A consumer hobby brand sells to model builders, schools and electronics beginners. They need to turn a control surface, a gripper or a small camera to a commanded angle and hold it there. The brand wants a micro hobby servo motor, made for it under contract at 1,000,000 a year. It comes in black, bagged ready to fit, with arms for one-sided, two-sided and four-way linkages and all screws. The brand's mark changes from one trade customer to the next. Use is dry, but storage may be damp.

The maker moulds small plastic goods and assembles them by hand. Main housing walls under 0.9 mm do not fill reliably on its presses, and its benches have no means of gluing or welding a case shut.

| Need | Target or limit |
|---|---|
| Load at 4.8 V | 1.5 kg at 10 mm from the axis for a few seconds; a third of that in steady use |
| Speed at 4.8 V, no load | 600°/s |
| Commanded travel | 180° |
| Lost motion at the arm | 3° at most |
| Supply | 4.8 to 6 V, under 1 A |
| Command | 0.5 to 2.4 ms pulses at 50 Hz |
| Mass with lead, without arms | 11 g at most |
| Height with arm and screw fitted | 37 mm at most |
| Host's window | 23.2 × 12.6 mm, relieved at one end for the lead |
| Host's fixing | two 2 mm screws, 27.8 mm apart |
| Output | trade-standard 4.8 mm spline, 20 teeth |
| Linkage | 0.8 mm wire, from 5 mm or less to 13 mm or more on each arm set |
| Lead | 220 mm or longer; fits three 0.64 mm square pins at 2.54 mm, plugs side by side |
| Cost ex works, with kit | US$1.30 at most |

# The design

**1. Turning the load into a motor and a ratio**

The load is 1.5 × 9.81 × 10 = 147 N mm at stall and 49 N mm in steady use. The speed is 100 rpm. Three cases size the parts: stall with the load on an arm, full torque against an end stop, and 6 V, which raises torque by a quarter.

A brushed three-pole motor, 8 × 10 × 12 mm, gives 0.9 N mm at stall and 29,000 rpm. It draws 0.73 A at 4.8 V and 0.73 × 6/4.8 = 0.91 A at 6 V. A coreless motor would respond faster, but the cost limit favours the common type. The speed allows 29,000/100 = 290:1 at most, and 261:1 leaves a tenth of that for the motor's scatter and the gears' drag. At 90% a stage, four stages give 0.9 × 261 × 0.9⁴ = 154 N mm.

**2. Motor and sensor side by side under a deck**

The motor stands upright with its shaft through a deck. The position sensor hangs beside it, directly under the output, and the gears lie above. A motor lying along the case would need a right-angle stage, whose mesh would shift with the motor's end float.

**3. Four stages on two gear axles**

Three equal stages would need 6.4:1 each. With seven teeth at module 0.4, the last wheel would have 45 teeth and measure 18 mm, wider than the window. Four stages keep every wheel under 9.9 mm:

| Stage | Teeth | Module | Wheel face |
|---|---|---|---|
| 1 | 9:47 | 0.2 | 0.7 mm |
| 2 | 12:48 | 0.2 | 1.1 mm |
| 3 | 10:38 | 0.25 | 2.2 mm |
| 4 | 7:23 | 0.4 | 4.2 mm |

Stages 2 to 4 share one centre distance of 6.0 mm, so the gears stack on two axles. Height goes to the slow stages, where the force is. Pinions get long, stout teeth and wheels short ones, because the pinions are the weaker partners and the wheels have no spare room.

Cut metal gears would carry stall easily, but they take too much of US$1.30. The first two compound gears are nylon. The third and the output gear are acetal, which yields at about 65 MPa and takes up little damp. The last mesh carries 150/4.6 = 32.6 N over 4.15 mm. With a form factor near 0.4 this is 32.6/(4.15 × 0.4 × 0.4), about 49 MPa.

**4. A steel axle inside a plastic output**

The second gear idles on the output's lower stem. Its pinion has a 2.05 mm root circle, so a 1.25 mm bore leaves only 0.40 mm of rim, and the stem can be no thicker than 1.2 mm. Gear forces and the arm's load bend it with an estimated 92 N mm at stall: 92/0.17 = 540 MPa. A stem moulded with the acetal output would give more and so take less of the load, but an estimated 80 MPa or more in steady use is still beyond acetal. The stem is therefore a separate axle of 420 stainless, hardened to 50 HRC.

Its 2.0 mm collar stands on the deck, carries the second gear and takes the output's thrust. The first and third gears run on a bought 1.2 mm pin, also hardened. Both ends of the pin are pressed in, so the deck and the top cover support it. The gears' bearings are plain and greased, for cost.

**5. Sensing at the output, stopping before the sensor does**

The axle continues into a 210° potentiometer, so the feedback reads the output itself and not a gear upstream. The potentiometer's slit hub grips the axle's flat without play. A lug on the output wheel meets stops at ±100°, 10° beyond the command and 5° inside the sensor's ends. At stall it presses with 42 N on about 0.6 × 2.2 mm, or 32 MPa. At 6 V that becomes 40 MPa, about where ABS yields, so the lug and its track must be made taller, for which the height limit leaves room, and then tested at 6 V.

**6. Three case sections and two screws**

The motor and sensor enter the deck from below, the gears from above, and the board is soldered last. A two-piece case with a deep lower shell would hide those solder joints. The middle section is therefore open below and clamped between two covers. Two 1.2 × 20 mm screws and two pairs of pegs share the corners, so the case needs no glue or weld.

The body is 22.7 × 12.2 mm at the deck and grows with draft to 22.9 × 12.4 mm at the lower seam. The tabs belong to the top cover, which also holds the output's upper bearing. The changing mark goes on a PET label, not into the mould.

**7. Board and lead**

The 18.4 × 9.5 mm board lies under the motor and sensor. Under the sensor there is 8.5 mm of height for the board's parts and the lead's ends. One controller chip reads the pulse and the sensor and drives the motor. It is set to brake the motor to rest ahead of each reversal, and to drop to the steady-use current after a few seconds' stall. Three 28 AWG cores, 250 mm long, leave through a notch at the seam, which needs no slide in the mould. The notch is 1.0 mm high and pinches the 1.2 mm cores. The plug is 2.5 mm thick, under one pin pitch, so plugs stand side by side.

**8. Arms that share one socket**

The three nylon horns have the same spline socket, 0.03 mm under the spline's diameters, so they push on without play. Their 1.0 mm holes start at 4.5 mm and reach 14.5 mm, or 16.5 mm on the four-way horn.

**Making**

- Case sections: moulded in black ABS with 0.5° draft and main walls of about 0.9 to 1.15 mm.
- Pinion, gears and horns: moulded. Gates of the four wheels sit in 0.2 mm wells, clear of teeth and thrust faces. The output wheel is cored from below to even out its walls.
- Axle: headed from wire to form the collar, hardened, then ground on journals, collar, upper end and flats, because the fits are closer than heading holds.
- Board: etched FR4. Label: die cut.
- Bought: motor, potentiometer, pin, screws, lead and plug, and the board's parts, which are not drawn.

**Assembly**

1. Press the pinion on the motor; solder the lead to the board.
2. Snap the centred potentiometer under the deck. Press in the axle and the pin, then the motor's bush from below.
3. Drop on the first, second and third gears. Press the output gear onto the axle, whose flats centre the lug between its stops.
4. Grease, and fit the top cover.
5. Slide the board over legs and tags, and solder.
6. Lay the lead in its notch, fit the bottom cover and drive both screws.
7. Test the sweep, label and bag.

For service, the two screws open the case. The label crosses the lower seam and must be lifted before the bottom cover comes off.

**Check against the brief**

- Load: not met yet; the gears must be strengthened, then tested. The torque is 154 N mm against 147 on paper; if the gears give under 89% a stage, the motor must be stronger. Nominal tooth stress is 49 MPa, and 61 at 6 V, but local root peaks are estimated near 70, above acetal's yield. The second gear's nylon pinion carries 10.7/(2.2 × 0.25 × 0.4), also about 49 MPa, and damp nylon yields near 45. Stall is for seconds only, but that clears neither: before release the last two meshes need wider faces, and the second gear must become acetal.
- Speed: to be tested. 29,000/261 gives 667°/s on paper; a motor of 26,000 rpm would give 598°/s, just under the target even before its own scatter. The slowest motor must reach 100 × 261 = 26,100 rpm, plus a reserve for gear drag to be measured. At the same stall torque the current rises in step with the speed, so the fastest must stay under 29,000/0.91, or about 32,000 rpm, to draw less than 1 A at 6 V. That is only 10% either side of 29,000 rpm, and whether the motor's scatter and the drag fit within it is still to be checked.
- Travel: met, 180° inside stops 200° apart.
- Lost motion: to be tested; estimated at 2.3°.
- Supply: met on paper, 0.91 A at stall and 6 V, and to be checked with the fastest motors. A reversal at speed would draw short peaks near 2 × 0.91 = 1.8 A, or up to 2 × 1 = 2 A with the fastest motor. The controller therefore brakes the motor to rest first, which slows its response a little; from rest it draws no more than at stall, which is still to be tested. There is no fuse; the host must end a long stall, and a beginner's may let the motor overheat. The controller therefore also drops to the steady-use current after a few seconds' stall; a heating test at 6 V is to fix the time.
- Command: to be tested with the chip.
- Mass: to be weighed. The pieces come to about 8.3 g and the lead's cores to 1.6 g, so near 10 g before solder, grease and the board's parts; a 220 mm lead would save 0.2 g.
- Height: met, 32.9 mm over the horn screw.
- Window: met, 22.9 × 12.5 mm with the label; only 0.1 mm is left across the width.
- Fixing: met, 2.1 mm holes at 27.8 mm.
- Output: met, 4.8 mm with 20 teeth.
- Linkage: met, 4.5 to 14.5 mm at least on each horn, though the four-way horn's two short arms end at 6.5 mm.
- Lead: met, 250 mm, plug 2.5 mm thick.
- Main walls: met, 0.92 mm or more. The thinnest is a band 0.25 mm high over the tab at the lead's end, beside the pocket round the second gear. The pocket leaves the gear 0.17 mm of clearance; 0.025 mm more would thin the band to 0.895 mm. The short rims round the screw heads are 0.7 mm and the small roof over the gear pin is 0.65 mm. All three need watching in the first mouldings; if the rims or the roof don't fill, smaller screw heads or a shorter pin must make room to thicken them.
- Cost: not costed; parts and labour are still to be priced. Moulded gears, the brushed motor, plain bearings and two case screws serve it.

Two further points stay open. There is no clutch, so a blow on the arm can strip teeth; the buyer has yet to say whether one must be added. The seams are unsealed, so the servo is for dry use only; damp storage is to be tested, since only grease protects the steel gear pin, which must become stainless if it rusts.

design.py (build123d, millimetres) builds the pieces and their assembly, and ends with product, the parts list, where each made piece names the folder of its shop programs. Its other words: bodies: what moves as one, the first standing still; joins: how the copies of a body hold; joints: a tree, each at 0 in the pose drawn; stops: copies that meet at the end of a range; couples: gears, screws, belts and cables; cables: drawn only; order: each copy with the way it comes from, and how far; show: about six seconds of the product at work; beside: lies by the product; yearly: how many are made in a year; spec: the ratings, loads, sizes and flows of such a product; drives: what moves each axis; tools: tool points with their payload. Part 1 of 2:

FILE: design.py
"""Micro servo in its black case, with lead, three horns and three screws."""

from math import acos, atan, copysign, cos, degrees, hypot, pi, radians, sin, tan

from build123d import *


# Case
LENGTH, WIDTH = 22.7, 12.2
BOTTOM_H, MIDDLE_H, COVER_H, TURRET_H = 5.4, 11.0, 6.6, 4.3
WALL, FLOOR, ROOF = 1.0, 1.0, 1.05
RELIEF = 0.05  # off the inside of a wall, beside the wheels and the motor
DRAFT = 0.5
CORNER_R, EDGE_R, SEAM_BREAK = 0.4, 0.2, 0.1
INSIDE_R, ROOT_R = 0.4, 0.25  # upright corners, and where a wall meets a floor
LEAD_IN = 0.15  # at the mouths of small bores
TAB_SPAN, TAB_T = 32.2, 2.4
TAB_PITCH, TAB_HOLE, TAB_SLOT = 27.8, 2.1, 1.0  # the standard mounting face of a 9 g servo
TURRET_D, LOBE_D, LOBE_BLEND = 11.9, 6.1, 0.5
DRUM_R, LOBE_R = 5.08, 2.15  # inside the turret, taken at the seam
RECESS_X, RECESS_L, RECESS_W, RECESS_DEPTH = -7.2, 6.0, 9.6, 0.15
DIMPLE_X, DIMPLE_D, DIMPLE_DEPTH, PIP_D, PIP_H = 1.2, 1.5, 0.25, 0.6, 0.15
LABEL_L, LABEL_H, LABEL_T, LABEL_Z = 16.6, 13.0, 0.1, 9.2
Z_DECK = BOTTOM_H + MIDDLE_H
Z_UNDER_DECK = Z_DECK - FLOOR
SLOPE = tan(radians(DRAFT))
SEAM_GROWTH = MIDDLE_H * SLOPE  # a side, from the deck down to the lower seam

# Corners: screws in two opposite ones, locating pegs in the other two
CORNER_X, CORNER_Y, CORNER_HOLE = 9.8, 4.55, 1.25
SCREW_CORNERS = [(-CORNER_X, -CORNER_Y), (CORNER_X, CORNER_Y)]
PEG_CORNERS = [(-CORNER_X, CORNER_Y), (CORNER_X, -CORNER_Y)]
TOP_PEG_D, BOTTOM_PEG_D, PEG_H, PEG_POST_R, SCREW_POST_R = 1.18, 1.25, 1.4, 0.65, 1.35
CASE_SCREW_D, CASE_SCREW_L, CASE_THREAD_L, CASE_PITCH = 1.2, 20.0, 4.2, 0.4
CASE_SHANK_D, CASE_HEAD_D, CASE_HEAD_H = 1.0, 1.7, 0.65
SEAT_D, SEAT_DEPTH, SEAT_BOSS_R = 1.8, 0.8, 1.9
PILOT_D, PILOT_DEPTH = 1.0, 5.0

# Gear train, 261:1. Stages as (module, pinion teeth, wheel teeth, backlash, then in modules: the thickness that a pinion's tooth
# takes from the wheel's, the pinion's addendum, the wheel's addendum). The nylon wheels have more backlash, for damp
STAGE_1 = (0.2, 9, 47, 0.05, 0.5, 1.3, 0.6)
STAGE_2 = (0.2, 12, 48, 0.05, 0.35, 1.25, 0.7)
STAGE_3 = (0.25, 10, 38, 0.03, 0.45, 1.3, 0.7)
STAGE_4 = (0.4, 7, 23, 0.03, 0.3, 1.2, 0.7)
PRESSURE_ANGLE, TIP_GAP = 25, 0.05  # contact ratios over 1.2, and still over 1 with every play taken up
TOOTH_FOOT = 0.4  # modules, height of the round root
OUTPUT_X = 5.3
PIN_X = OUTPUT_X - STAGE_4[0] * (STAGE_4[1] + STAGE_4[2]) / 2
MOTOR_X = PIN_X - STAGE_1[0] * (STAGE_1[1] + STAGE_1[2]) / 2
PLAY, JOURNAL_PLAY, FLOAT = 0.05, 0.08, 0.05  # on the diameter of the axles and of the output, and at each end of a gear
PRESS, SNUG, SLIP = 0.02, 0.05, 0.1  # interference and plays of what stands still
PIN_D, PIN_L, PIN_SUNK, PIN_SEAT, PIN_BOSS_R = 1.2, 12.0, 1.8, 2.0, 1.5  # pressed to height; its deeper seat takes up its length's scatter
MOTOR_PINION_H, MOTOR_PINION_BORE = 1.9, 0.96
FIRST_FACE, SECOND_FACE, THIRD_FACE, OUTPUT_FACE, WHEEL_GAP = 0.7, 1.1, 2.2, 4.2, 0.2
NOSE_D, NOSE_H = 1.9, 0.1  # plain thrust hub on each compound gear's pinion
WELL_R, WELL_D, WELL_DEPTH = 2.3, 1.5, 0.2  # sinks the gate's stub under a wheel, outside its thrust face
CORINGS, CORING_DEPTH = 5, 2.8  # in a ring with the well, under the output wheel
# Undersides of the gears over the deck
MOTOR_PINION_Z, FIRST_Z = 0.2, 0.25
SECOND_Z = FIRST_Z + FIRST_FACE + WHEEL_GAP
THIRD_Z = SECOND_Z + SECOND_FACE + WHEEL_GAP
OUTPUT_Z = THIRD_Z + THIRD_FACE + WHEEL_GAP
THRUST_Z = OUTPUT_Z + OUTPUT_FACE + 2 * FLOAT

# Output: the 4.8 mm, 20 tooth spline of the micro servo standard
SPLINE_D, SPLINE_ROOT_D, SPLINE_TEETH, SPLINE_PROUD, SPLINE_L = 4.8, 4.3, 20, 3.2, 3.0
SPLINE_CHAMFER, JOURNAL_D = 0.35, 4.9
SPLINE_BORE, SPLINE_BORE_DEPTH = 1.6, 4.7  # for the horn screw, its depth
OUTPUT_H = COVER_H + TURRET_H + SPLINE_PROUD - OUTPUT_Z
SHAFT_D = 1.2  # but plastic this thin yields under the rated torque: a hardened steel axle
SHAFT_SUNK, SHAFT_GRIP = 4.3, 3.5  # its lengths under the deck's face and in the output gear
SHAFT_TOP = OUTPUT_Z + SHAFT_GRIP
COLLAR_D, COLLAR_H, COLLAR_R = 2.0, SECOND_Z - FLOAT, 0.1  # stands on the deck and takes the output's thrust
SHAFT_FLAT, LOWER_FLAT_L, UPPER_FLAT_L, SHAFT_POINT = 0.35, 3.2, 2.2, 0.2  # flats: from the axis
KEY_RAMP = 0.5  # leads a flat onto its key
TRAVEL, STOP_ANGLE = 90, 100  # each way: commanded, and to the stop, which lies 5 inside the potentiometer's end
LUG_R, LUG_H, LUG_HALF = 4.7, 0.7, 360 / STAGE_4[2]  # it stands on teeth that never mesh

# Motor, size M10
MOTOR_D, MOTOR_FLATS, MOTOR_L, CAN_WALL = 10.0, 8.0, 12.0, 0.5
MOTOR_SHAFT_D, MOTOR_BUSH_D, MOTOR_BUSH_H, MOTOR_BOSS_D, MOTOR_BOSS_H = 1.0, 4.0, 1.1, 4.0, 1.0
MOTOR_HOLES, MOTOR_HOLE_D = [(-1.5, -3.0), (1.5, -3.0), (0, 3.2)], 1.1
CAP_T, CAP_RIM, CAP_KEY_W, BUSH_PLAY = 0.9, 1.0, 1.2, 0.02
MAGNET_R, MAGNET_L, MAGNET_HALF = 3.3, 7.0, 48
ARMATURE_Z, ARMATURE_R, ARMATURE_L, POLE_W, SHOE_T, SHOE_HALF = -4.9, 3.1, 5.0, 0.9, 0.45, 48
COIL_FROM, COIL_TO, COIL_T = 1.0, 2.35, 0.7
COMMUTATOR_D, COMMUTATOR_L = 1.8, 2.2
TAG_Y, TAG_W, TAG_T, TAG_L, BRUSH_H = 3.2, 1.2, 0.2, 1.3, 0.6
KNURL_D, KNURL_ROOT_D, KNURL_RIDGES, KNURL_L = 1.05, 0.9, 12, 1.8  # on the shaft's end, where the pinion sits
MOTOR_RIB_T, MOTOR_RIB_Y, MOTOR_RIB_GAP = 1.0, 2.4, 0.15

# Potentiometer, about its own axis
POT_BACK, POT_FRONT, POT_W, POT_H, POT_CHAMFER = -6.0, 4.8, 9.3, 3.5, 2.0
POT_ROTOR_D, POT_ROTOR_T, POT_HUB_D, POT_PLAY = 7.2, 1.6, 3.4, 0.1
POT_SLIT_L, POT_SLIT_W, POT_KEY_L, POT_GRIP = 4.0, 0.3, 1.3, 0.04  # the rotor's hub is slit, and springs over the shaft's flat
POT_STEP_L, POT_STEP_W, POT_STEP_H = 1.7, 4.6, 2.1
EAR_W, EAR_T, EAR_BARB, EAR_TIP, EAR_ROOT, EAR_SLIT = 2.4, 0.6, 0.35, 0.65, 2.9, 0.3
POT_PEGS, POT_PEG_D, POT_PEG_H, POT_PEG_POINT = [(-5.1, 3.7), (2.6, 3.7)], 1.0, 0.9, 0.2
LEG_X, LEG_PITCH, LEG_W, LEG_T, LEG_DROP, LEG_POINT = -6.2, 2.3, 0.6, 0.25, 2.9, 0.2

# Board, in the case's x and y
BOARD_FROM, BOARD_TO, BOARD_W, BOARD_T, BOARD_CHAMFER = -9.8, 8.6, 9.5, 0.8, 1.4
BOSS_HOLE, TAG_SLOT_L, TAG_SLOT_W, LEG_HOLE, WIRE_HOLE = 4.2, 2.0, 0.7, 0.9, 0.7
PAD_X, PAD_PITCH = 7.4, 1.7
TAG_SLOT_Y = TAG_Y + (TAG_SLOT_W - TAG_T) / 2  # the tags lie against the slots' inner sides
Z_BOARD = Z_UNDER_DECK - MOTOR_L - BOARD_T
BOARD_RIB_X, BOARD_RIB_L, BOARD_RIB_T, BOARD_RIB_Y = 4.0, 4.0, 1.2, 3.4
MOTOR_REST_D, MOTOR_REST_BORE = 3.8, 1.8

# Horns
HUB_D, HUB_H, CROSS_HUB_H, ARM_T, HORN_DRAFT = 7.0, 4.0, 3.4, 1.5, 1
SOCKET_DEPTH, HORN_WEB, HORN_SCREW_HOLE = 2.2, 0.9, 2.3
SOCKET_GRIP = 0.03  # under the spline's diameters: a horn pushes on by thumb and stays until it is screwed
HORN_SEAT_D = 4.8
TIP_R, LINK_HOLE, FIRST_LINK, LINK_PITCH = 1.9, 1.0, 4.5, 2.0
PAYLOAD_ARM = 10  # from the axis, where a servo's load is rated
# Arms as (direction, holes, width at the axis)
SINGLE_ARMS = [(0, 6, 5.4)]
DOUBLE_ARMS = [(0, 6, 5.9), (180, 6, 5.9)]
CROSS_ARMS = [(0, 7, 6.6), (90, 2, 4.0), (180, 6, 6.2), (270, 2, 4.0)]

# Tapping screws of the kit
KIT_D, KIT_CORE_D, KIT_PITCH, KIT_POINT = 2.0, 1.3, 0.8, 1.8
FLANGE_D, FLANGE_T, DOME_D, DOME_H = 4.5, 0.4, 3.4, 1.1
HORN_SCREW_L, MOUNT_SCREW_L = 5.0, 8.0

SINGLE_AT, DOUBLE_AT, CROSS_AT = (-31, -26, 68), (-11, -50, -52), (-15, -80, -7)
HORN_SCREW_AT, MOUNT_SCREWS_AT = (-29, -54, -65), [(-25, -39, -68), (-23, -57, -42)]

# Plug: JR servo standard, for 0.64 square pins at 2.54
PLUG_L, PLUG_W, PLUG_T, PLUG_PITCH, PLUG_FRONT, PLUG_KEY = 14.0, 7.9, 2.5, 2.54, 0.8, 0.6
GRIP_L = 4.0  # the key's bevels end here; the plug is no thicker than one pitch, so that plugs stand side by side
WAY_W, WAY_H, MOUTH = 1.9, 1.7, 1.0
WINDOW_FROM, LATCH_TO, WINDOW_TO, LATCH_W, LATCH_BARB = 6.8, 9.2, 11.3, 1.2, 0.35
CONTACT_W, CONTACT_T, HEADER_PIN, SLEEVE_X, CRIMP_X, CRIMP_L = 1.7, 0.2, 0.64, 1.5, 4.0, 1.8
PLUG_AT, PLUG_HEADING, PLUG_RISE, PLUG_ROLL = (35.1, 19.0, 16.3), 74, 6, 72

CORE_D, NOTCH_H = 1.2, 1.0  # the notch squeezes the insulation by a sixth
Z_LEAD = BOTTOM_H - NOTCH_H / 2
COIL = [
    (16.1, -0.7, 4.1, -0.1, -0.8, 0.6), (20.4, -2.6, 4.2, -0.2, -0.1, 1.0), (25.2, -5.0, 5.6, -0.1, 0.2, 1.0),
    (31.3, -4.9, 5.9, -0.2, 0.0, 1.0), (35.6, -4.1, 7.8, -0.4, -0.4, 0.8), (38.5, -2.2, 10.8, -0.4, -0.7, 0.6),
    (38.7, -0.2, 14.2, -0.2, -0.9, 0.4), (36.5, 1.8, 16.9, -0.3, -0.9, 0.4), (33.1, 3.3, 17.2, -0.3, -0.8, 0.5),
    (29.6, 4.3, 15.0, -0.6, -0.6, 0.5), (27.2, 4.9, 11.1, -0.8, -0.5, 0.3), (26.1, 4.9, 6.2, -0.8, -0.6, 0.1),
    (26.9, 3.9, 2.9, -0.6, -0.8, 0.0), (29.3, 2.9, 1.2, -0.3, -1.0, 0.0), (33.0, 2.2, 1.4, -0.1, -1.0, -0.1),
    (36.7, 1.4, 4.4, 0.4, -0.7, -0.6), (40.3, 0.4, 8.4, 0.7, 0.1, -0.7), (41.8, 2.5, 11.3, 0.4, 0.6, -0.7),
    (40.5, 5.3, 13.5, 0.1, 0.6, -0.8), (36.6, 6.5, 14.4, 0.0, 0.4, -0.9), (32.0, 4.6, 13.6, 0.0, 0.5, -0.9),
    (27.3, 2.7, 11.8, 0.4, -0.1, -0.9), (23.2, 2.8, 9.1, 0.3, -0.9, -0.3), (21.2, 1.7, 5.4, 0.1, -0.9, 0.4),
    (21.9, -0.9, 2.5, -0.1, -0.6, 0.8), (24.0, -2.7, 1.8, -0.3, -0.6, 0.8), (27.8, -3.5, 3.3, -0.3, -0.7, 0.7),
    (31.9, -2.0, 6.3, -0.4, -0.4, 0.8), (35.8, -2.4, 8.7, -0.5, -0.5, 0.7), (37.6, -1.1, 12.0, -0.3, -0.8, 0.5),
    (36.4, 0.5, 14.5, -0.1, -0.8, 0.6), (33.8, 1.7, 15.3, -0.1, -0.6, 0.8), (30.5, 1.8, 13.8, -0.5, -0.6, 0.7),
    (28.6, 1.2, 10.3, -0.6, -0.7, 0.2), (28.0, 2.4, 5.7, -0.9, -0.3, 0.0), (28.5, 0.5, 1.8, -1.0, -0.1, -0.1),
    (28.8, -4.2, 1.2, -1.0, -0.1, -0.2), (28.9, -7.1, 4.6, -1.0, 0.0, 0.0), (29.3, -6.1, 8.0, -1.0, 0.2, -0.1),
    (30.4, -2.7, 9.3, -0.9, 0.2, -0.3), (32.5, 3.4, 6.4, -0.7, -0.1, -0.7), (36.0, 4.5, 3.6, -0.6, -0.3, -0.7),
    (38.3, 2.7, 2.8, -0.6, -0.4, -0.7), (40.0, -2.1, 4.8, -0.8, -0.4, -0.5), (38.8, -5.8, 9.5, -0.8, -0.3, -0.5),
    (36.5, -4.9, 12.6, -0.8, -0.4, -0.5), (34.3, -0.5, 13.5, -0.9, -0.2, -0.2), (34.2, 7.2, 11.5, -1.0, -0.1, 0.1),
    (33.8, 12.7, 14.5, -0.9, -0.2, 0.5),
]

UP = (Align.CENTER, Align.CENTER, Align.MIN)
DOWN = (Align.CENTER, Align.CENTER, Align.MAX)
FROM_X = (Align.MIN, Align.CENTER)


def polar(radius, angle):
    return radius * cos(radians(angle)), radius * sin(radians(angle))


def sector(inner, outer, half):
    """A piece of a ring about +x."""
    with BuildSketch() as sketch:
        with BuildLine():
            ThreePointArc(polar(outer, -half), (outer, 0), polar(outer, half))
            Line(polar(outer, half), polar(inner, half))
            ThreePointArc(polar(inner, half), (inner, 0), polar(inner, -half))
            Line(polar(inner, -half), polar(outer, -half))
        make_face()
    return sketch.sketch


def drafted(outline, height, angle=DRAFT, edge_r=0):
    """The outline raised from z = 0, its sides leaning in by the angle, its upper edge rounded."""
    with BuildPart() as body:
        extrude(outline, height, dir=(0, 0, 1))
        draft(body.faces().filter_by(Plane.XY, reverse=True), Plane.XY, angle)
        if edge_r:
            fillet(body.edges().group_by(Axis.Z)[-1], edge_r)
    return body.part


def involute_gear(module, teeth, backlash, stoutness, addendum, mate_addendum, phase=0):
    """Outline of a spur gear with fully round roots; a tooth stands on +x, turned by phase pitches."""
    pitch_r, alpha = module * teeth / 2, radians(PRESSURE_ANGLE)
    base_r = pitch_r * cos(alpha)
    tip_r, root_r = pitch_r + module * addendum, pitch_r - module * mate_addendum - TIP_GAP
    foot_r = max(base_r, root_r + TOOTH_FOOT * module)
    thickness = module * (pi / 2 + stoutness) - backlash / 2

    def half(radius):
        roll = acos(min(1, base_r / radius))
        return degrees(thickness / 2 / pitch_r + tan(alpha) - alpha - tan(roll) + roll)

    radii = [foot_r + (tip_r - foot_r) * (k / 4) ** 1.5 for k in range(5)]
    step = 360 / teeth
    with BuildLine() as tooth:
        for side in (-1, 1):
            Spline([polar(r, side * half(r)) for r in radii])
        ThreePointArc(polar(tip_r, -half(tip_r)), (tip_r, 0), polar(tip_r, half(tip_r)))
        ThreePointArc(polar(foot_r, half(foot_r)), polar(root_r, step / 2), polar(foot_r, step - half(foot_r)))
    with BuildSketch() as sketch:
        make_face([edge.rotate(Axis.Z, (k + phase) * step) for k in range(teeth) for edge in tooth.edges()])
    return sketch.sketch


def wheel(stage):
    module, _, teeth, backlash, stoutness, pinion_addendum, wheel_addendum = stage
    return involute_gear(module, teeth, backlash, -stoutness, wheel_addendum, pinion_addendum)


def pinion(stage):
    """Phased to mesh with its wheel: even pinions turn a gap toward it."""
    module, teeth, _, backlash, stoutness, pinion_addendum, wheel_addendum = stage
    return involute_gear(module, teeth, backlash, stoutness, pinion_addendum, wheel_addendum, 0 if teeth % 2 else 0.5)


def serration(crest_d, root_d, ridges):
    """Section of a spline or a straight knurl."""
    step, points = 360 / ridges, []
    for ridge in range(ridges):
        for share, diameter in ((-0.12, crest_d), (0.12, crest_d), (0.38, root_d), (0.62, root_d)):
            points.append(polar(diameter / 2, (ridge + share) * step))
    with BuildSketch() as sketch:
        Polygon(points, align=None)
    return sketch.sketch


def output_spline(grip=0):
    return serration(SPLINE_D - grip, SPLINE_ROOT_D - grip, SPLINE_TEETH)


def case_outline(growth=0):
    with BuildSketch() as sketch:
        RectangleRounded(LENGTH + 2 * growth, WIDTH + 2 * growth, CORNER_R + growth)
    return sketch.sketch


def case_room(growth, posts=(), motor_relief=RELIEF):
    """Inside of the walls; posts are (corners, radius) that stay filled."""
    with BuildSketch() as sketch:
        with Locations((-motor_relief / 2, 0)):
            RectangleRounded(LENGTH + motor_relief + 2 * (growth - WALL), WIDTH + 2 * (growth - WALL), INSIDE_R)
        for corners, radius in posts:
            with Locations([(x + WALL * x / CORNER_X, y + WALL * y / CORNER_Y) for x, y in corners]):
                RectangleRounded(2 * (radius + WALL), 2 * (radius + WALL), radius, mode=Mode.SUBTRACT)
    return sketch.sketch


def turret(turret_r, lobe_r, height):
    """The drum over the output gear, blended into the lobe over the gear pin."""
    apart, big, small = OUTPUT_X - PIN_X, turret_r + LOBE_BLEND, lobe_r + LOBE_BLEND
    on_drum = 180 - degrees(acos((apart**2 + big**2 - small**2) / (2 * apart * big)))
    on_lobe = degrees(acos((apart**2 + small**2 - big**2) / (2 * apart * small)))
    drum = [Vector(OUTPUT_X, 0) + polar(turret_r, angle) for angle in (-on_drum, 0, on_drum)]
    lobe = [Vector(PIN_X, 0) + polar(lobe_r, angle) for angle in (on_lobe, 180, -on_lobe)]
    with BuildSketch() as outline:
        with BuildLine():
            ThreePointArc(drum)
            RadiusArc(drum[-1], lobe[0], LOBE_BLEND)
            ThreePointArc(lobe)
            RadiusArc(lobe[-1], drum[0], LOBE_BLEND)
        make_face()
    return drafted(outline.sketch, height)


def bottom_skin():
    with BuildPart() as skin:
        extrude(Plane.XY.offset(BOTTOM_H) * case_outline(SEAM_GROWTH), -BOTTOM_H, taper=DRAFT)
        fillet(skin.edges().group_by(Axis.Z)[0], 1.5 * EDGE_R)
        chamfer(skin.edges().group_by(Axis.Z)[-1], SEAM_BREAK)
        with Locations(SCREW_CORNERS):  # seats of the screw heads
            Cylinder(SEAT_D / 2, SEAT_DEPTH, align=UP, mode=Mode.SUBTRACT)
    return skin.part


def make_bottom_cover():
    with BuildPart() as cover:
        add(bottom_skin())
        seam, seat_top = Plane.XY.offset(BOTTOM_H), SEAT_DEPTH + FLOOR
        extrude(seam * case_room(0, [(PEG_CORNERS, PEG_POST_R)]), seat_top - BOTTOM_H, taper=DRAFT, mode=Mode.SUBTRACT)
        drop = (BOTTOM_H - seat_top) * SLOPE
        tray = case_room(-drop, [(PEG_CORNERS, PEG_POST_R + drop), (SCREW_CORNERS, SEAT_BOSS_R)])
        extrude(Plane.XY.offset(seat_top) * tray, FLOOR - seat_top, taper=DRAFT, mode=Mode.SUBTRACT)
        fillet(cover.edges().filter_by_position(Axis.Z, FLOOR - FLOAT, FLOOR + FLOAT), ROOT_R)
        with Locations(seam), Locations(SCREW_CORNERS):
            Hole(CORNER_HOLE / 2, BOTTOM_H)
        with Locations(seam), Locations(PEG_CORNERS):
            Cylinder(BOTTOM_PEG_D / 2, PEG_H, align=UP)
        chamfer(cover.edges().group_by(Axis.Z)[-1], 2 * LEAD_IN)
        with BuildSketch(Plane.XY.offset(FLOOR)):  # ribs under the board
            with Locations((BOARD_RIB_X, 0)), GridLocations(0, 2 * BOARD_RIB_Y, 1, 2):
                SlotOverall(BOARD_RIB_L, BOARD_RIB_T)
        extrude(amount=Z_BOARD - SLIP - FLOOR, taper=DRAFT)
        with BuildSketch(Plane.XY.offset(FLOOR)):  # ring under the motor's boss
            with Locations((MOTOR_X, 0)):
                Circle(MOTOR_REST_D / 2)
                Circle(MOTOR_REST_BORE / 2, mode=Mode.SUBTRACT)
        extrude(amount=Z_UNDER_DECK - MOTOR_L - MOTOR_BOSS_H - SLIP - FLOOR)
        with BuildSketch(Plane.YZ.offset(LENGTH / 2)):  # notch that grips the lead
            with Locations((0, BOTTOM_H)):
                RectangleRounded(3 * CORE_D + 2 * SLIP, 2 * NOTCH_H, CORE_D / 3)
        extrude(amount=2 * WALL, both=True, mode=Mode.SUBTRACT)
    return cover.part


def middle_skin():
    with BuildPart() as skin:
        extrude(case_outline(SEAM_GROWTH), MIDDLE_H, taper=DRAFT)
        chamfer(skin.edges().group_by(Axis.Z)[-1], SEAM_BREAK)
        with Locations((PIN_X, 0, MIDDLE_H)):  # rest of the first gear
            Cylinder(PIN_BOSS_R, FIRST_Z - FLOAT, align=UP)
        with Locations((PIN_X, 0, MIDDLE_H + FIRST_Z - FLOAT)):  # blind seat of the gear pin
            CounterSinkHole((PIN_D - PRESS) / 2, PIN_D / 2 + LEAD_IN, PIN_SEAT + FIRST_Z - FLOAT, 90)
        with Locations((OUTPUT_X, 0, MIDDLE_H)):  # lower bearing of the output
            CounterSinkHole((SHAFT_D + PLAY) / 2, (SHAFT_D + PLAY) / 2 + COLLAR_R, FLOOR, 90)
    return skin.part


def make_middle_case():
    with BuildPart() as case:
        add(middle_skin())
        ceiling = Plane.XY.offset(MIDDLE_H - FLOOR)
        with BuildSketch(mode=Mode.PRIVATE) as room:
            add(case_room(SEAM_GROWTH / 2))
            rib_x = MOTOR_X + MOTOR_FLATS / 2 + MOTOR_RIB_GAP + MOTOR_RIB_T / 2
            with Locations((rib_x, 0)), GridLocations(0, WIDTH, 1, 2):  # ribs against the motor's flat
                SlotOverall(WIDTH - 2 * MOTOR_RIB_Y, MOTOR_RIB_T, rotation=90, mode=Mode.SUBTRACT)
        add(drafted(room.sketch, MIDDLE_H - FLOOR, edge_r=ROOT_R), mode=Mode.SUBTRACT)
        with BuildSketch(ceiling):  # boss round the gear pin's seat
            with Locations((PIN_X, 0)):
                Circle(PIN_BOSS_R)
        extrude(amount=-PIN_SEAT, taper=DRAFT)
        add(middle_skin(), mode=Mode.INTERSECT)
        with Locations(SCREW_CORNERS + PEG_CORNERS):
            Cone(CORNER_HOLE / 2 + SEAM_GROWTH, CORNER_HOLE / 2, MIDDLE_H, align=UP, mode=Mode.SUBTRACT)
        with Locations(ceiling):
            with Locations((MOTOR_X, 0)):
                Hole((MOTOR_BUSH_D - PRESS) / 2)
                Cone(MOTOR_BUSH_D / 2 + 2 * LEAD_IN, (MOTOR_BUSH_D - PRESS) / 2, 2 * LEAD_IN, align=UP, mode=Mode.SUBTRACT)
            with Locations((OUTPUT_X, 0)), Locations(POT_PEGS):
                Hole((POT_PEG_D + SNUG) / 2)
                Cone(POT_PEG_D / 2 + POT_PEG_POINT, POT_PEG_D / 2, POT_PEG_POINT, align=UP, mode=Mode.SUBTRACT)
        with BuildSketch(ceiling):  # windows for the potentiometer's ears
            window = EAR_T + EAR_BARB + SLIP
            with Locations((OUTPUT_X, 0)), GridLocations(0, POT_W + SLIP - window, 1, 2):
                Rectangle(EAR_W + 2 * SLIP, window)
        extrude(amount=FLOOR, mode=Mode.SUBTRACT)
    return case.part


def top_skin():
    with BuildPart() as skin:
        extrude(case_outline(), COVER_H, taper=DRAFT)
        fillet(skin.edges().group_by(Axis.Z)[-1], EDGE_R)
        with BuildSketch():
            RectangleRounded(TAB_SPAN, WIDTH, CORNER_R)
        extrude(amount=TAB_T, taper=DRAFT)
        with BuildSketch():
            with PolarLocations(TAB_PITCH / 2, 2):
                Circle(TAB_HOLE / 2)
                Rectangle(TAB_SPAN - TAB_PITCH, TAB_SLOT, align=FROM_X)
        extrude(amount=TAB_T, mode=Mode.SUBTRACT)
        with Locations((0, 0, COVER_H - 2 * EDGE_R)):
            add(turret(TURRET_D / 2, LOBE_D / 2, TURRET_H + 2 * EDGE_R))
        fillet(skin.edges().group_by(Axis.Z)[-1], 1.5 * EDGE_R)
        with BuildSketch(Plane.XY.offset(COVER_H)):
            with Locations((RECESS_X, 0)):
                RectangleRounded(RECESS_L, RECESS_W, CORNER_R)
        extrude(amount=-RECESS_DEPTH, mode=Mode.SUBTRACT)
        with Locations((DIMPLE_X, 0, COVER_H + TURRET_H)):
            Cone(DIMPLE_D / 2 - DIMPLE_DEPTH / 2, DIMPLE_D / 2, DIMPLE_DEPTH, align=DOWN, mode=Mode.SUBTRACT)
        with Locations((DIMPLE_X, 0, COVER_H + TURRET_H - DIMPLE_DEPTH)):
            Cone(PIP_D / 2, PIP_D / 3, PIP_H, align=UP)
    return skin.part


def make_top_cover():
    with BuildPart() as cover:
        add(top_skin())
        ceiling, roof = COVER_H - RECESS_DEPTH - FLOOR, COVER_H + TURRET_H - ROOF
        posts = [(SCREW_CORNERS, SCREW_POST_R), (PEG_CORNERS, PEG_POST_R)]
        add(drafted(case_room(0, posts, motor_relief=0), ceiling, edge_r=EDGE_R), mode=Mode.SUBTRACT)
        with BuildSketch():  # eases the side walls beside the third gear
            with Locations((PIN_X, 0)):
                Circle(WIDTH / 2 - WALL + 1.5 * RELIEF)
        extrude(amount=ceiling, taper=DRAFT, mode=Mode.SUBTRACT)
        with BuildSketch():  # and the walls round the second gear
            with Locations((OUTPUT_X, 0)):
                Circle(DRUM_R + RELIEF)
        extrude(amount=THIRD_Z + WHEEL_GAP, taper=DRAFT, mode=Mode.SUBTRACT)
        add(turret(DRUM_R, LOBE_R, THRUST_Z), mode=Mode.SUBTRACT)
        with BuildSketch(Plane.XY.offset(THRUST_Z)):  # the lug's track, whose ends are the stops
            with Locations((OUTPUT_X, 0)):
                add(sector(JOURNAL_D / 4, LUG_R + 2 * SLIP, STOP_ANGLE + LUG_HALF))
        extrude(amount=roof - THRUST_Z, mode=Mode.SUBTRACT)
        with Locations((OUTPUT_X, 0, THRUST_Z)):
            Hole((JOURNAL_D + JOURNAL_PLAY) / 2)
            Cone(JOURNAL_D / 2 + 2 * LEAD_IN, JOURNAL_D / 2, 2 * LEAD_IN, align=UP, mode=Mode.SUBTRACT)
        with Locations((PIN_X, 0, THRUST_Z)):  # socket of the gear pin
            Cylinder((PIN_D - PRESS) / 2, PIN_L - PIN_SUNK + FLOAT - THRUST_Z, align=UP, mode=Mode.SUBTRACT)
            Cone(PIN_D / 2 + LEAD_IN, (PIN_D - PRESS) / 2, LEAD_IN, align=UP, mode=Mode.SUBTRACT)
        with Locations(SCREW_CORNERS):
            Cylinder(PILOT_D / 2, PILOT_DEPTH, align=UP, mode=Mode.SUBTRACT)
            Cone(CORNER_HOLE / 2, PILOT_D / 2, 2 * LEAD_IN, align=UP, mode=Mode.SUBTRACT)
        with Locations(PEG_CORNERS):
            Cylinder(TOP_PEG_D / 2, PEG_H, align=DOWN)
        chamfer(cover.edges().group_by(Axis.Z)[0], 2 * LEAD_IN)
    return cover.part


def make_label():
    with BuildPart() as label:
        with BuildSketch():
            RectangleRounded(LABEL_L, LABEL_H, CORNER_R)
        extrude(amount=LABEL_T)
    return label.part


def make_motor_pinion():
    with BuildPart() as gear:
        extrude(pinion(STAGE_1), MOTOR_PINION_H)
        Hole(MOTOR_PINION_BORE / 2)
    return gear.part


def compound_gear(driven, driving, face, height, axle):
    """The wheel of one stage under the pinion of the next."""
    with BuildPart() as gear:
        extrude(wheel(driven), face)
        extrude(Plane.XY.offset(face) * pinion(driving), height - NOSE_H - face)
        Cylinder(NOSE_D / 2, height, align=UP)
        Hole((axle + PLAY) / 2)
        chamfer(gear.faces().sort_by(Axis.Z)[0].inner_wires().edges(), LEAD_IN)
        with Locations((WELL_R, 0)):
            Cylinder(WELL_D / 2, WELL_DEPTH, align=UP, mode=Mode.SUBTRACT)
    return gear.part


def make_first_gear():
    return compound_gear(STAGE_1, STAGE_2, FIRST_FACE, THIRD_Z - FLOAT - FIRST_Z, PIN_D)


def make_second_gear():
    return compound_gear(STAGE_2, STAGE_3, SECOND_FACE, OUTPUT_Z - FLOAT - SECOND_Z, SHAFT_D)


def make_third_gear():
    return compound_gear(STAGE_3, STAGE_4, THIRD_FACE, THRUST_Z - FLOAT - THIRD_Z, PIN_D)


def make_sensor_shaft():
    """Standing axle of the second gear and lower journal of the output, its collar on the deck at z = 0.
    One flat keys it to the output gear, the other to the potentiometer."""
    with BuildPart() as shaft:
        with Locations((0, 0, -SHAFT_SUNK)):
            Cylinder(SHAFT_D / 2, SHAFT_SUNK + SHAFT_TOP, align=UP)
        chamfer(shaft.edges().filter_by(GeomType.CIRCLE), SHAFT_POINT)
        Cylinder(COLLAR_D / 2, COLLAR_H, align=UP)
        fillet(shaft.edges().filter_by(GeomType.CIRCLE).filter_by_position(Axis.Z, -FLOAT, SECOND_Z), COLLAR_R)
        for start, length in ((-SHAFT_SUNK, LOWER_FLAT_L), (SHAFT_TOP - UPPER_FLAT_L, UPPER_FLAT_L)):
            with Locations((SHAFT_FLAT, 0, start)):
                Box(SHAFT_D, SHAFT_D, length, align=(Align.MIN, Align.CENTER, Align.MIN), mode=Mode.SUBTRACT)
    return shaft.part


def flat_key(mouth, end, grip):
    """Key in a bore that bears on a flat of the sensor shaft, with a ramp at its mouth."""
    with BuildPart() as key:
        with BuildSketch(Plane.XZ):
            face, ramp = SHAFT_FLAT - grip, copysign(KEY_RAMP, end - mouth)
            Polygon((SHAFT_D / 2, mouth), (SHAFT_D / 2, end), (face, end), (face, mouth + ramp), align=None)
        extrude(amount=SHAFT_D / 2, both=True)
    return key.part


def make_output_gear():
    with BuildPart() as gear:
        extrude(Plane.XY.offset(OUTPUT_H) * output_spline(), -SPLINE_L)
        with BuildSketch(Plane.XZ):  # lead-in for the horn
            rim = SPLINE_D / 2
            Polygon((rim - SPLINE_CHAMFER, OUTPUT_H), (rim + SPLINE_CHAMFER, OUTPUT_H - 2 * SPLINE_CHAMFER), (rim + SPLINE_CHAMFER, OUTPUT_H), align=None)
        revolve(axis=Axis.Z, mode=Mode.SUBTRACT)
        Cylinder(JOURNAL_D / 2, OUTPUT_H - SPLINE_L, align=UP)
        extrude(wheel(STAGE_4), OUTPUT_FACE)
        fillet(gear.faces().filter_by(Plane.XY).sort_by(Axis.Z)[1].inner_wires().edges(), EDGE_R)
        extrude(sector(JOURNAL_D / 4, LUG_R, LUG_HALF), OUTPUT_FACE + LUG_H, dir=(0, 0, 1))  # stop lug
        with Locations((0, 0, OUTPUT_H)):
            CounterSinkHole(SPLINE_BORE / 2, KIT_D / 2 + 0.05, SPLINE_BORE_DEPTH, 90)
        Cylinder((SHAFT_D - PRESS) / 2, SHAFT_GRIP, align=UP, mode=Mode.SUBTRACT)  # the shaft's end bears on its floor
        chamfer(gear.faces().sort_by(Axis.Z)[0].inner_wires().edges(), LEAD_IN)
        add(flat_key(SHAFT_GRIP - UPPER_FLAT_L + SLIP, SHAFT_GRIP, PRESS / 2))
        well, *corings = PolarLocations(WELL_R, CORINGS + 1).locations
        with Locations(well):
            Cylinder(WELL_D / 2, WELL_DEPTH, align=UP, mode=Mode.SUBTRACT)
        with Locations(corings):
            Cone(WELL_D / 2, WELL_D / 2 - CORING_DEPTH * SLOPE, CORING_DEPTH, align=UP, mode=Mode.SUBTRACT)
    return gear.part


def make_gear_pin():
    with BuildPart() as pin:
        Cylinder(PIN_D / 2, PIN_L, align=UP)
        chamfer(pin.edges().filter_by(GeomType.CIRCLE), 0.1)
    return pin.part


def horn_skin(arms, hub_h):
    """A horn as it lies on its outer face."""
    with BuildPart() as skin:
        for direction, holes, width in arms:
            last = FIRST_LINK + (holes - 1) * LINK_PITCH
            x, y = polar(TIP_R, 180 - degrees(atan(width / 2 / last) + acos(TIP_R / hypot(width / 2, last))))
            with BuildSketch(mode=Mode.PRIVATE) as arm:
                with BuildLine():
                    Polyline((last + x, y), (0, width / 2), (0, -width / 2), (last + x, -y))
                    ThreePointArc((last + x, -y), (last + TIP_R, 0), (last + x, y))
                make_face()
            add(drafted(arm.sketch, ARM_T, HORN_DRAFT, EDGE_R), rotation=(0, 0, direction))
        with BuildSketch():
            Circle(HUB_D / 2)
        extrude(amount=hub_h, taper=HORN_DRAFT)
        fillet(skin.edges().group_by(Axis.Z)[-1], EDGE_R)
    return skin.part


def horn_seat(hub_h):
    """Recess for the head of the horn screw."""
    with BuildPart() as seat:
        Cylinder(HORN_SEAT_D / 2, hub_h - SOCKET_DEPTH - HORN_WEB, align=UP)
    return seat.part


def horn(arms, hub_h):
    with BuildPart() as part:
        add(horn_skin(arms, hub_h))
        extrude(Plane.XY.offset(hub_h) * output_spline(SOCKET_GRIP), -SOCKET_DEPTH, mode=Mode.SUBTRACT)
        with Locations((0, 0, hub_h)):
            Cone(SPLINE_ROOT_D / 2 - 0.05, SPLINE_D / 2 + 0.1, SPLINE_CHAMFER, align=DOWN, mode=Mode.SUBTRACT)
        add(horn_seat(hub_h), mode=Mode.SUBTRACT)
        Hole(HORN_SCREW_HOLE / 2)
        with Locations([polar(FIRST_LINK + k * LINK_PITCH, direction) for direction, holes, _ in arms for k in range(holes)]):
            Hole(LINK_HOLE / 2)
    return part.part


def make_single_horn():
    return horn(SINGLE_ARMS, HUB_H)


def make_double_horn():
    return horn(DOUBLE_ARMS, HUB_H)


def make_cross_horn():
    return horn(CROSS_ARMS, CROSS_HUB_H)


def make_board():
    with BuildPart() as board:
        with BuildSketch() as outline:
            with Locations((BOARD_FROM, 0)):
                Rectangle(BOARD_TO - BOARD_FROM, BOARD_W, align=FROM_X)
            chamfer(outline.vertices().group_by(Axis.X)[0], BOARD_CHAMFER)
            with Locations((MOTOR_X, 0)):
                Circle(BOSS_HOLE / 2, mode=Mode.SUBTRACT)
                with GridLocations(0, 2 * TAG_SLOT_Y, 1, 2):
                    SlotOverall(TAG_SLOT_L, TAG_SLOT_W, mode=Mode.SUBTRACT)
            with Locations((OUTPUT_X + LEG_X, 0)), GridLocations(0, LEG_PITCH, 1, 3):
                Circle(LEG_HOLE / 2, mode=Mode.SUBTRACT)
            with Locations((PAD_X, 0)), GridLocations(0, PAD_PITCH, 1, 3):
                Circle(WIRE_HOLE / 2, mode=Mode.SUBTRACT)
        extrude(amount=BOARD_T)
    return board.part


def motor_section(inset=0):
    with BuildSketch() as sketch:
        Circle(MOTOR_D / 2 - inset)
        Rectangle(MOTOR_FLATS - 2 * inset, MOTOR_D, mode=Mode.INTERSECT)
    return sketch.sketch


def make_motor_can():
    """The motor's parts have their origin in the middle of its front face."""
    with BuildPart() as can:
        extrude(motor_section(), CAP_T - MOTOR_L)
        fillet(can.edges().group_by(Axis.Z)[-1], CAN_WALL)
        extrude(Plane.XY.offset(-CAN_WALL) * motor_section(CAN_WALL), -MOTOR_L, mode=Mode.SUBTRACT)
        Hole(MOTOR_BUSH_D / 2 - CAN_WALL)
        with Locations(MOTOR_HOLES):
            Hole(MOTOR_HOLE_D / 2, 2 * CAN_WALL)
        with Locations((0, 0, CAP_T - MOTOR_L)):
            Box(CAP_KEY_W, MOTOR_D + 1, CAP_RIM, align=UP, mode=Mode.SUBTRACT)
    return can.part


def make_motor_bush():
    with BuildPart() as bush:
        Cylinder(MOTOR_BUSH_D / 2, MOTOR_BUSH_H, align=UP)
        chamfer(bush.edges().sort_by(Axis.Z)[-1], LEAD_IN)
        Cylinder(MOTOR_BUSH_D / 2 - CAN_WALL, 2 * CAN_WALL, align=DOWN)
        Hole((MOTOR_SHAFT_D + BUSH_PLAY) / 2)
    return bush.part


def make_motor_magnet():
    with BuildPart() as magnet:
        with BuildSketch(Plane.XY.offset(ARMATURE_Z)):
            add(sector(MAGNET_R, MOTOR_D / 2 - CAN_WALL, MAGNET_HALF), rotation=90)
        extrude(amount=MAGNET_L / 2, both=True)
    return magnet.part


def make_motor_cap():
    with BuildPart() as cap:
        back, inner = Plane.XY.offset(-MOTOR_L), Plane.XY.offset(CAP_T - MOTOR_L)
        extrude(back * motor_section(), CAP_T)
        with BuildSketch(inner):
            add(motor_section())
            Rectangle(CAP_KEY_W, MOTOR_D + 1, mode=Mode.INTERSECT)
            add(motor_section(CAN_WALL))
            add(motor_section(2 * CAN_WALL), mode=Mode.SUBTRACT)
        extrude(amount=CAP_RIM)
        with Locations(back):
            Cylinder(MOTOR_BOSS_D / 2, MOTOR_BOSS_H, align=DOWN)
            with GridLocations(0, 2 * TAG_Y, 1, 2):
                Box(TAG_W, TAG_T, CAP_T, align=UP, mode=Mode.SUBTRACT)
        with Locations(inner):
            Cylinder((MOTOR_SHAFT_D + BUSH_PLAY) / 2, CAP_T + MOTOR_BOSS_H / 2, align=DOWN, mode=Mode.SUBTRACT)
    return cap.part


def make_motor_brush():
    """Solder tag with the leaf that lies on the commutator."""
    with BuildPart() as brush:
        with Locations((0, TAG_Y, -MOTOR_L - TAG_L)):
            Box(TAG_W, TAG_T, TAG_L + CAP_T + CAP_RIM, align=UP)
        with BuildSketch(Plane.XY.offset(CAP_T + CAP_RIM - MOTOR_L)):
            side, leaf = COMMUTATOR_D / 2, TAG_T / 2
            Polygon((TAG_W / 2 - leaf, TAG_Y), (side, side), (side, -side), (side + leaf, -side), (side + leaf, side), (TAG_W / 2, TAG_Y), align=None)
        extrude(amount=-BRUSH_H)
    return brush.part


def make_motor_rotor():
    """Shaft, three-pole core and commutator."""
    with BuildPart() as rotor:
        nose = FLOOR + MOTOR_PINION_Z + MOTOR_PINION_H
        knurl = Plane.XY.offset(nose - LEAD_IN - KNURL_L)
        with Locations((0, 0, -MOTOR_L - MOTOR_BOSS_H / 2)):
            Cylinder(MOTOR_SHAFT_D / 2, MOTOR_BOSS_H / 2 + MOTOR_L + knurl.origin.Z, align=UP)
        chamfer(rotor.edges().sort_by(Axis.Z)[0], LEAD_IN)
        extrude(knurl * serration(KNURL_D, KNURL_ROOT_D, KNURL_RIDGES), KNURL_L)
        with Locations((0, 0, nose)):
            Cone(KNURL_ROOT_D / 2 - FLOAT, KNURL_ROOT_D / 2 - LEAD_IN, LEAD_IN, align=DOWN)
        with BuildSketch(Plane.XY.offset(ARMATURE_Z)):
            Circle(COMMUTATOR_D / 2)
            with PolarLocations(0, 3):
                Rectangle(ARMATURE_R - SHOE_T / 2, POLE_W, align=FROM_X)
                add(sector(ARMATURE_R - SHOE_T, ARMATURE_R, SHOE_HALF))
        extrude(amount=ARMATURE_L / 2, both=True)
        with Locations((0, 0, CAP_T + 0.2 - MOTOR_L)):
            Cylinder(COMMUTATOR_D / 2, COMMUTATOR_L, align=UP)
    return rotor.part


def make_motor_coil():
    with BuildPart() as coil:
        with BuildSketch(Plane.YZ.offset(COIL_FROM)):
            with Locations((0, ARMATURE_Z)):
                RectangleRounded(POLE_W + 2 * COIL_T, ARMATURE_L + 2 * COIL_T, COIL_T)
                Rectangle(POLE_W, ARMATURE_L, mode=Mode.SUBTRACT)
        extrude(amount=COIL_TO - COIL_FROM)
    return coil.part


def make_potentiometer_housing():
    """The potentiometer's parts have their origin on its axis, in its upper face."""
    with BuildPart() as housing:
        with BuildSketch() as outline:
            with Locations((POT_BACK, 0)):
                Rectangle(POT_FRONT - POT_BACK, POT_W, align=FROM_X)
            chamfer(outline.vertices().group_by(Axis.X)[-1], POT_CHAMFER)
        extrude(amount=-POT_H)
        CounterBoreHole((POT_HUB_D + POT_PLAY) / 2, (POT_ROTOR_D + POT_PLAY) / 2, POT_ROTOR_T + 2 * POT_PLAY)
        with Locations((POT_BACK, 0)):
            Box(2 * POT_STEP_L, POT_STEP_W, POT_STEP_H, align=DOWN, mode=Mode.SUBTRACT)
        with GridLocations(0, POT_W, 1, 2):
            Box(EAR_W + 2 * EAR_SLIT, 2 * (EAR_T + EAR_BARB), EAR_ROOT, align=DOWN, mode=Mode.SUBTRACT)
        with BuildSketch(Plane.YZ):
            out, hook = POT_W / 2, FLOOR + SLIP
            Polygon((out - EAR_T, -EAR_ROOT), (out, -EAR_ROOT), (out, hook), (out + EAR_BARB, hook), (out - EAR_T / 3, hook + EAR_TIP), (out - EAR_T, hook + EAR_TIP), align=None)
            mirror(about=Plane.YZ)
        extrude(amount=EAR_W / 2, both=True)
        with Locations(POT_PEGS):
            Cylinder(POT_PEG_D / 2, POT_PEG_H, align=UP)
        chamfer(housing.edges().filter_by(GeomType.CIRCLE).group_by(Axis.Z)[-1], POT_PEG_POINT)
    return housing.part


def make_potentiometer_rotor():
    with BuildPart() as rotor:
        with Locations((0, 0, -POT_PLAY)):
            Cylinder(POT_ROTOR_D / 2, POT_ROTOR_T, align=DOWN)
            Cylinder(POT_HUB_D / 2, POT_H - POT_PLAY, align=DOWN)
            CounterSinkHole(SHAFT_D / 2, SHAFT_D / 2 + 2 * LEAD_IN, POT_H, 90)
        with BuildSketch():
            SlotOverall(POT_SLIT_L, POT_SLIT_W, rotation=90)
        extrude(amount=-POT_H, mode=Mode.SUBTRACT)
        add(flat_key(POT_KEY_L - POT_H, -POT_H, POT_GRIP))
    return rotor.part


def make_potentiometer_leg():
    with BuildPart() as leg:
        foot = -MOTOR_L - TAG_L
        outer, inner = LEG_X - LEG_T / 2, LEG_X + LEG_T / 2
        with BuildSketch(Plane.XZ):
            Polygon((POT_BACK, -LEG_DROP), (outer, -LEG_DROP), (outer, foot), (inner, foot), (inner, -LEG_DROP - LEG_T), (POT_BACK, -LEG_DROP - LEG_T), align=None)
        extrude(amount=LEG_W / 2, both=True)
        chamfer(leg.edges().filter_by(Axis.X).group_by(Axis.Z)[0], LEG_POINT)
    return leg.part


def cross_recess(top, across, depth):
    with BuildPart() as recess:
        with Locations((0, 0, top)):
            Box(across, across / 4, depth, align=DOWN)
            Box(across / 4, across, depth, align=DOWN)
            Cone(across / 5, across / 2, depth, align=DOWN, mode=Mode.INTERSECT)
    return recess.part


def make_case_screw():
    with BuildPart() as screw:
        Cylinder(CASE_HEAD_D / 2, CASE_HEAD_H, align=UP)
        fillet(screw.edges().sort_by(Axis.Z)[-1], CASE_HEAD_H / 2)
        Cylinder(CASE_SHANK_D / 2, CASE_SCREW_L - CASE_THREAD_L, align=DOWN)
        with Locations((0, 0, -CASE_SCREW_L)):
            Cylinder(CASE_SCREW_D / 2, CASE_THREAD_L, align=UP)
        chamfer(screw.edges().sort_by(Axis.Z)[0], 2 * LEAD_IN)
        add(cross_recess(CASE_HEAD_H, CASE_SCREW_D, 0.5), mode=Mode.SUBTRACT)
    return screw.part


def kit_screw(length):
    """Pointed tapping screw with a flanged pan head."""
    with BuildPart() as screw:
        with BuildSketch(Plane.XY.offset(-length), mode=Mode.PRIVATE) as section:
            with BuildLine():
                core = KIT_CORE_D / 2
                ThreePointArc(polar(core, 85), (-core, 0), polar(core, -85))
                ThreePointArc(polar(core, -85), polar(0.78 * KIT_D / 2, -40), (KIT_D / 2, 0))
                ThreePointArc((KIT_D / 2, 0), polar(0.78 * KIT_D / 2, 40), polar(core, 85))
            make_face()
        add(Solid.extrude_linear_with_rotation(section.sketch.face(), (0, 0, 0), (0, 0, length), 360 * length / KIT_PITCH))
        with BuildSketch(Plane.XZ):
            Polygon((0.1, -length), (KIT_D, -length), (KIT_D, 2 * KIT_POINT - length), align=None)
        revolve(axis=Axis.Z, mode=Mode.SUBTRACT)
        with BuildSketch(Plane.XZ):
            with BuildLine():
                top = FLANGE_T + DOME_H
                Polyline((DOME_D / 5, top), (0, top), (0, 0), (FLANGE_D / 2, 0), (FLANGE_D / 2, FLANGE_T / 2), (DOME_D / 2, FLANGE_T))
                RadiusArc((DOME_D / 2, FLANGE_T), (DOME_D / 5, top), -1.2 * DOME_H)
            make_face()
        revolve(axis=Axis.Z)
        add(cross_recess(top, 0.65 * DOME_D, DOME_H), mode=Mode.SUBTRACT)
    return screw.part


def make_horn_screw():
    return kit_screw(HORN_SCREW_L)


def make_mounting_screw():
    return kit_screw(MOUNT_SCREW_L)

def make_plug_housing():
    """The wires enter at x = 0; the latches face +z."""
    along = (Align.MIN, Align.CENTER, Align.CENTER)
    on_top = (Align.MIN, Align.CENTER, Align.MIN)
    with BuildPart() as plug:
        Box(PLUG_L, PLUG_W, PLUG_T, align=along)
        chamfer(plug.edges().filter_by(Axis.X).group_by(Axis.Z)[0], PLUG_KEY)  # keys it in the host's socket
        Box(GRIP_L, PLUG_W, PLUG_T, align=along)
        with GridLocations(0, PLUG_PITCH, 1, 3):
            Box(PLUG_L - PLUG_FRONT, WAY_W, WAY_H, align=along, mode=Mode.SUBTRACT)
            Box(PLUG_L, MOUTH, MOUTH, align=along, mode=Mode.SUBTRACT)
            with Locations((WINDOW_FROM, 0, 0)):
                Box(WINDOW_TO - WINDOW_FROM, WAY_W, PLUG_T, align=on_top, mode=Mode.SUBTRACT)
        with Locations((LATCH_TO, 0, WAY_H / 2)):
            Box(WINDOW_TO - LATCH_TO, 2 * PLUG_PITCH, PLUG_T, align=on_top, mode=Mode.SUBTRACT)
        for way in (-1, 0, 1):
            with BuildSketch(Plane.XZ.offset(way * PLUG_PITCH)):
                Polygon((WINDOW_FROM, WAY_H / 2), (LATCH_TO - 1, WAY_H / 2), (LATCH_TO, WAY_H / 2 - LATCH_BARB), (LATCH_TO, PLUG_T / 2), (WINDOW_FROM, PLUG_T / 2), align=None)
            extrude(amount=LATCH_W / 2, both=True)
    return plug.part


def make_plug_contact():
    along = (Align.MIN, Align.CENTER, Align.CENTER)
    with BuildPart() as contact:
        nose = PLUG_L - PLUG_FRONT
        with Locations((LATCH_TO, 0, 0)):
            Box(nose - LATCH_TO, CONTACT_W, WAY_H, align=along)
            Box(nose - LATCH_TO, HEADER_PIN, HEADER_PIN, align=along, mode=Mode.SUBTRACT)
        with Locations((SLEEVE_X, 0, (CONTACT_T - WAY_H) / 2)):
            Box(nose - SLEEVE_X, CORE_D, CONTACT_T, align=along)
        with BuildSketch(Plane.YZ.offset(SLEEVE_X)):  # grip on the insulation
            RectangleRounded(CONTACT_W, WAY_H, CORE_D / 3)
            Circle(CORE_D / 2, mode=Mode.SUBTRACT)
        extrude(amount=CORE_D)
        with BuildSketch(Plane.YZ.offset(CRIMP_X)):  # crimp on the strands
            with Locations((0, -WAY_H / 2)):
                RectangleRounded(CORE_D, CORE_D + CONTACT_T, CONTACT_T, align=(Align.CENTER, Align.MIN))
            Circle(CORE_D / 4, mode=Mode.SUBTRACT)
        extrude(amount=CRIMP_L)
    return contact.part


MOTOR_PLACE = Pos(MOTOR_X, 0, Z_UNDER_DECK)
POT_PLACE = Pos(OUTPUT_X, 0, Z_UNDER_DECK)
LABEL_PLACE = Pos(0, -WIDTH / 2 - (Z_DECK - LABEL_Z) * SLOPE, LABEL_Z) * Rot(90 - DRAFT, 0, 0)
PLUG_PLACE = Pos(PLUG_AT) * Rot(0, 0, PLUG_HEADING) * Rot(0, -PLUG_RISE, 0) * Rot(PLUG_ROLL, 0, 0)


def flat(x, y, heading):
    return Pos(x, y, 0) * Rot(0, 0, heading)


def lying(x, y, heading, length):
    tilt = atan((FLANGE_D - KIT_D) / 2 / (length - KIT_POINT))
    return flat(x, y, heading) * Pos(0, 0, FLANGE_D / 2 * cos(tilt)) * Rot(0, degrees(tilt) - 90, 0)


def lead_core(way):
    """Points and directions of one core from its pad to its contact: 1 signal, 0 supply, -1 ground."""
    inside = [Vector(PAD_X, -way * PAD_PITCH, Z_BOARD + BOARD_T + CORE_D / 2)]
    inside += [Vector(LENGTH / 2 + x, -way * CORE_D, Z_LEAD) for x in (-0.5, 0.4)]
    coil = [Vector(row[:3]) + Vector(row[3:]).normalized() * way * CORE_D for row in COIL]
    plug = [(PLUG_PLACE * Pos(x, way * PLUG_PITCH, 0)).position for x in (-0.5, CRIMP_X)]
    points = inside + coil + plug
    curve = Edge.make_spline(inside[-1:] + coil + plug[:1], tangents=[Vector(1, 0, 0), (plug[1] - plug[0]).normalized()], scale=False)
    ways = [Vector(1, 0.3 * way, 0.4).normalized()] + [Vector(1, 0, 0)] * 2 + [curve.tangent_at(p) for p in coil] + [(plug[1] - plug[0]).normalized()] * 2
    return [["case", [round(v, 2) for v in p], [round(v, 3) for v in d]] for p, d in zip(points, ways)]


if __name__ == "__main__":
    magnet, brush, coil = make_motor_magnet(), make_motor_brush(), make_motor_coil()
    leg, contact = make_potentiometer_leg(), make_plug_contact()
    case_screw, mounting_screw = make_case_screw(), make_mounting_screw()
    assembly = Compound(children=[
        Pos(0, 0, BOTTOM_H) * make_middle_case(),  # Middle case-1
        Pos(0, 0, 0) * make_bottom_cover(),  # Bottom cover-1
        Pos(0, 0, Z_DECK) * make_top_cover(),  # Top cover-1
        *[Pos(x, y, SEAT_DEPTH) * Rot(180, 0, 0) * case_screw for x, y in SCREW_CORNERS],  # Case screw
        LABEL_PLACE * make_label(),  # Label-1
        Pos(0, 0, Z_BOARD) * make_board(),  # Board-1
        MOTOR_PLACE * make_motor_can(),  # Motor can-1
        MOTOR_PLACE * make_motor_bush(),  # Motor bush-1
        MOTOR_PLACE * make_motor_cap(),  # Motor cap-1
        *[MOTOR_PLACE * Rot(0, 0, angle) * magnet for angle in (0, 180)],  # Motor magnet
        *[MOTOR_PLACE * Rot(0, 0, angle) * brush for angle in (0, 180)],  # Motor brush
        MOTOR_PLACE * make_motor_rotor(),  # Motor rotor-1
        *[MOTOR_PLACE * Rot(0, 0, angle) * coil for angle in (0, 120, 240)],  # Motor coil
        POT_PLACE * make_potentiometer_housing(),  # Potentiometer housing-1
        POT_PLACE * make_potentiometer_rotor(),  # Potentiometer rotor-1
        *[POT_PLACE * Pos(0, way * LEG_PITCH, 0) * leg for way in (-1, 0, 1)],  # Potentiometer leg
        Pos(PIN_X, 0, Z_DECK - PIN_SUNK) * make_gear_pin(),  # Gear pin-1
        Pos(MOTOR_X, 0, Z_DECK + MOTOR_PINION_Z + MOTOR_PINION_H) * Rot(180, 0, 0) * make_motor_pinion(),  # Motor pinion-1
        Pos(PIN_X, 0, Z_DECK + FIRST_Z) * make_first_gear(),  # First gear-1
        Pos(OUTPUT_X, 0, Z_DECK + SECOND_Z) * make_second_gear(),  # Second gear-1
        Pos(PIN_X, 0, Z_DECK + THIRD_Z) * make_third_gear(),  # Third gear-1
        Pos(OUTPUT_X, 0, Z_DECK) * make_sensor_shaft(),  # Sensor shaft-1
        Pos(OUTPUT_X, 0, Z_DECK + OUTPUT_Z) * make_output_gear(),  # Output gear-1
        PLUG_PLACE * make_plug_housing(),  # Plug housing-1
        *[PLUG_PLACE * Pos(0, way * PLUG_PITCH, 0) * contact for way in (1, 0, -1)],  # Plug contact
        flat(*SINGLE_AT) * make_single_horn(),  # Single horn-1
        flat(*DOUBLE_AT) * make_double_horn(),  # Double horn-1
        flat(*CROSS_AT) * make_cross_horn(),  # Cross horn-1
        lying(*HORN_SCREW_AT, HORN_SCREW_L) * make_horn_screw(),  # Horn screw-1
        *[lying(*at, MOUNT_SCREW_L) * mounting_screw for at in MOUNT_SCREWS_AT],  # Mounting screw
    ])

MOTOR = "brushed DC motor M10, 8 x 10 x 12, 4.8 V, 29000 rpm, stall 0.9 mN m at 0.73 A, knurled 1 mm shaft"
POTENTIOMETER = "hollow-shaft servo potentiometer 5k linear, 210 deg"
PLUG = "servo lead, 3 x 28 AWG x 250, with JR plug, 3 crimp sockets at 2.54, 6 V 1 A"
MOTOR_FIXED = ["Motor can-1", "Motor bush-1", "Motor cap-1", "Motor magnet-1", "Motor magnet-2", "Motor brush-1", "Motor brush-2"]
MOTOR_TURNING = ["Motor rotor-1", "Motor coil-1", "Motor coil-2", "Motor coil-3"]
LEGS = [f"Potentiometer leg-{k}" for k in (1, 2, 3)]
CONTACTS = [f"Plug contact-{k}" for k in (1, 2, 3)]
KIT = ["Single horn-1", "Double horn-1", "Cross horn-1", "Horn screw-1", "Mounting screw-1", "Mounting screw-2"]
ABOVE, BELOW = [0, 0, 1], [0, 0, -1]


def hinge(name, x, z, **more):
    return {"name": name, "type": "hinge", "on": "case", "moves": name, "at": [x, 0, Z_DECK + z], "axis": ABOVE, **more}


def mesh(stage, driving, driven, between):
    return {"follows": driving, "drive": driven, "ratio": -stage[2] / stage[1], "between": between}


product = {
    "name": "Micro servo with horns and screws",
    "yearly": 1000000,
    "pieces": {
        "Top cover": {"folder": "top_cover", "material": "ABS", "finish": "black plastic"},
        "Middle case": {"folder": "middle_case", "material": "ABS", "finish": "black plastic"},
        "Bottom cover": {"folder": "bottom_cover", "material": "ABS", "finish": "black plastic"},
        "Label": {"folder": "label", "material": "PET", "finish": "black plastic"},
        "Motor pinion": {"folder": "motor_pinion", "material": "PA6", "finish": "white plastic"},
        "First gear": {"folder": "first_gear", "material": "PA6", "finish": "white plastic"},
        "Second gear": {"folder": "second_gear", "material": "PA6", "finish": "white plastic"},
        "Third gear": {"folder": "third_gear", "material": "acetal (POM)", "finish": "white plastic"},
        "Output gear": {"folder": "output_gear", "material": "acetal (POM)", "finish": "white plastic"},
        "Sensor shaft": {"folder": "sensor_shaft", "material": "stainless steel 420", "finish": "steel"},
        "Single horn": {"folder": "single_horn", "material": "PA6", "finish": "white plastic"},
        "Double horn": {"folder": "double_horn", "material": "PA6", "finish": "white plastic"},
        "Cross horn": {"folder": "cross_horn", "material": "PA6", "finish": "white plastic"},
        "Board": {"folder": "board", "material": "FR4", "finish": "green"},
        "Gear pin": {"bought": "hardened dowel pin 1.2 m6 x 12, 50 HRC, ground, length within 0.1", "material": "steel", "finish": "steel"},
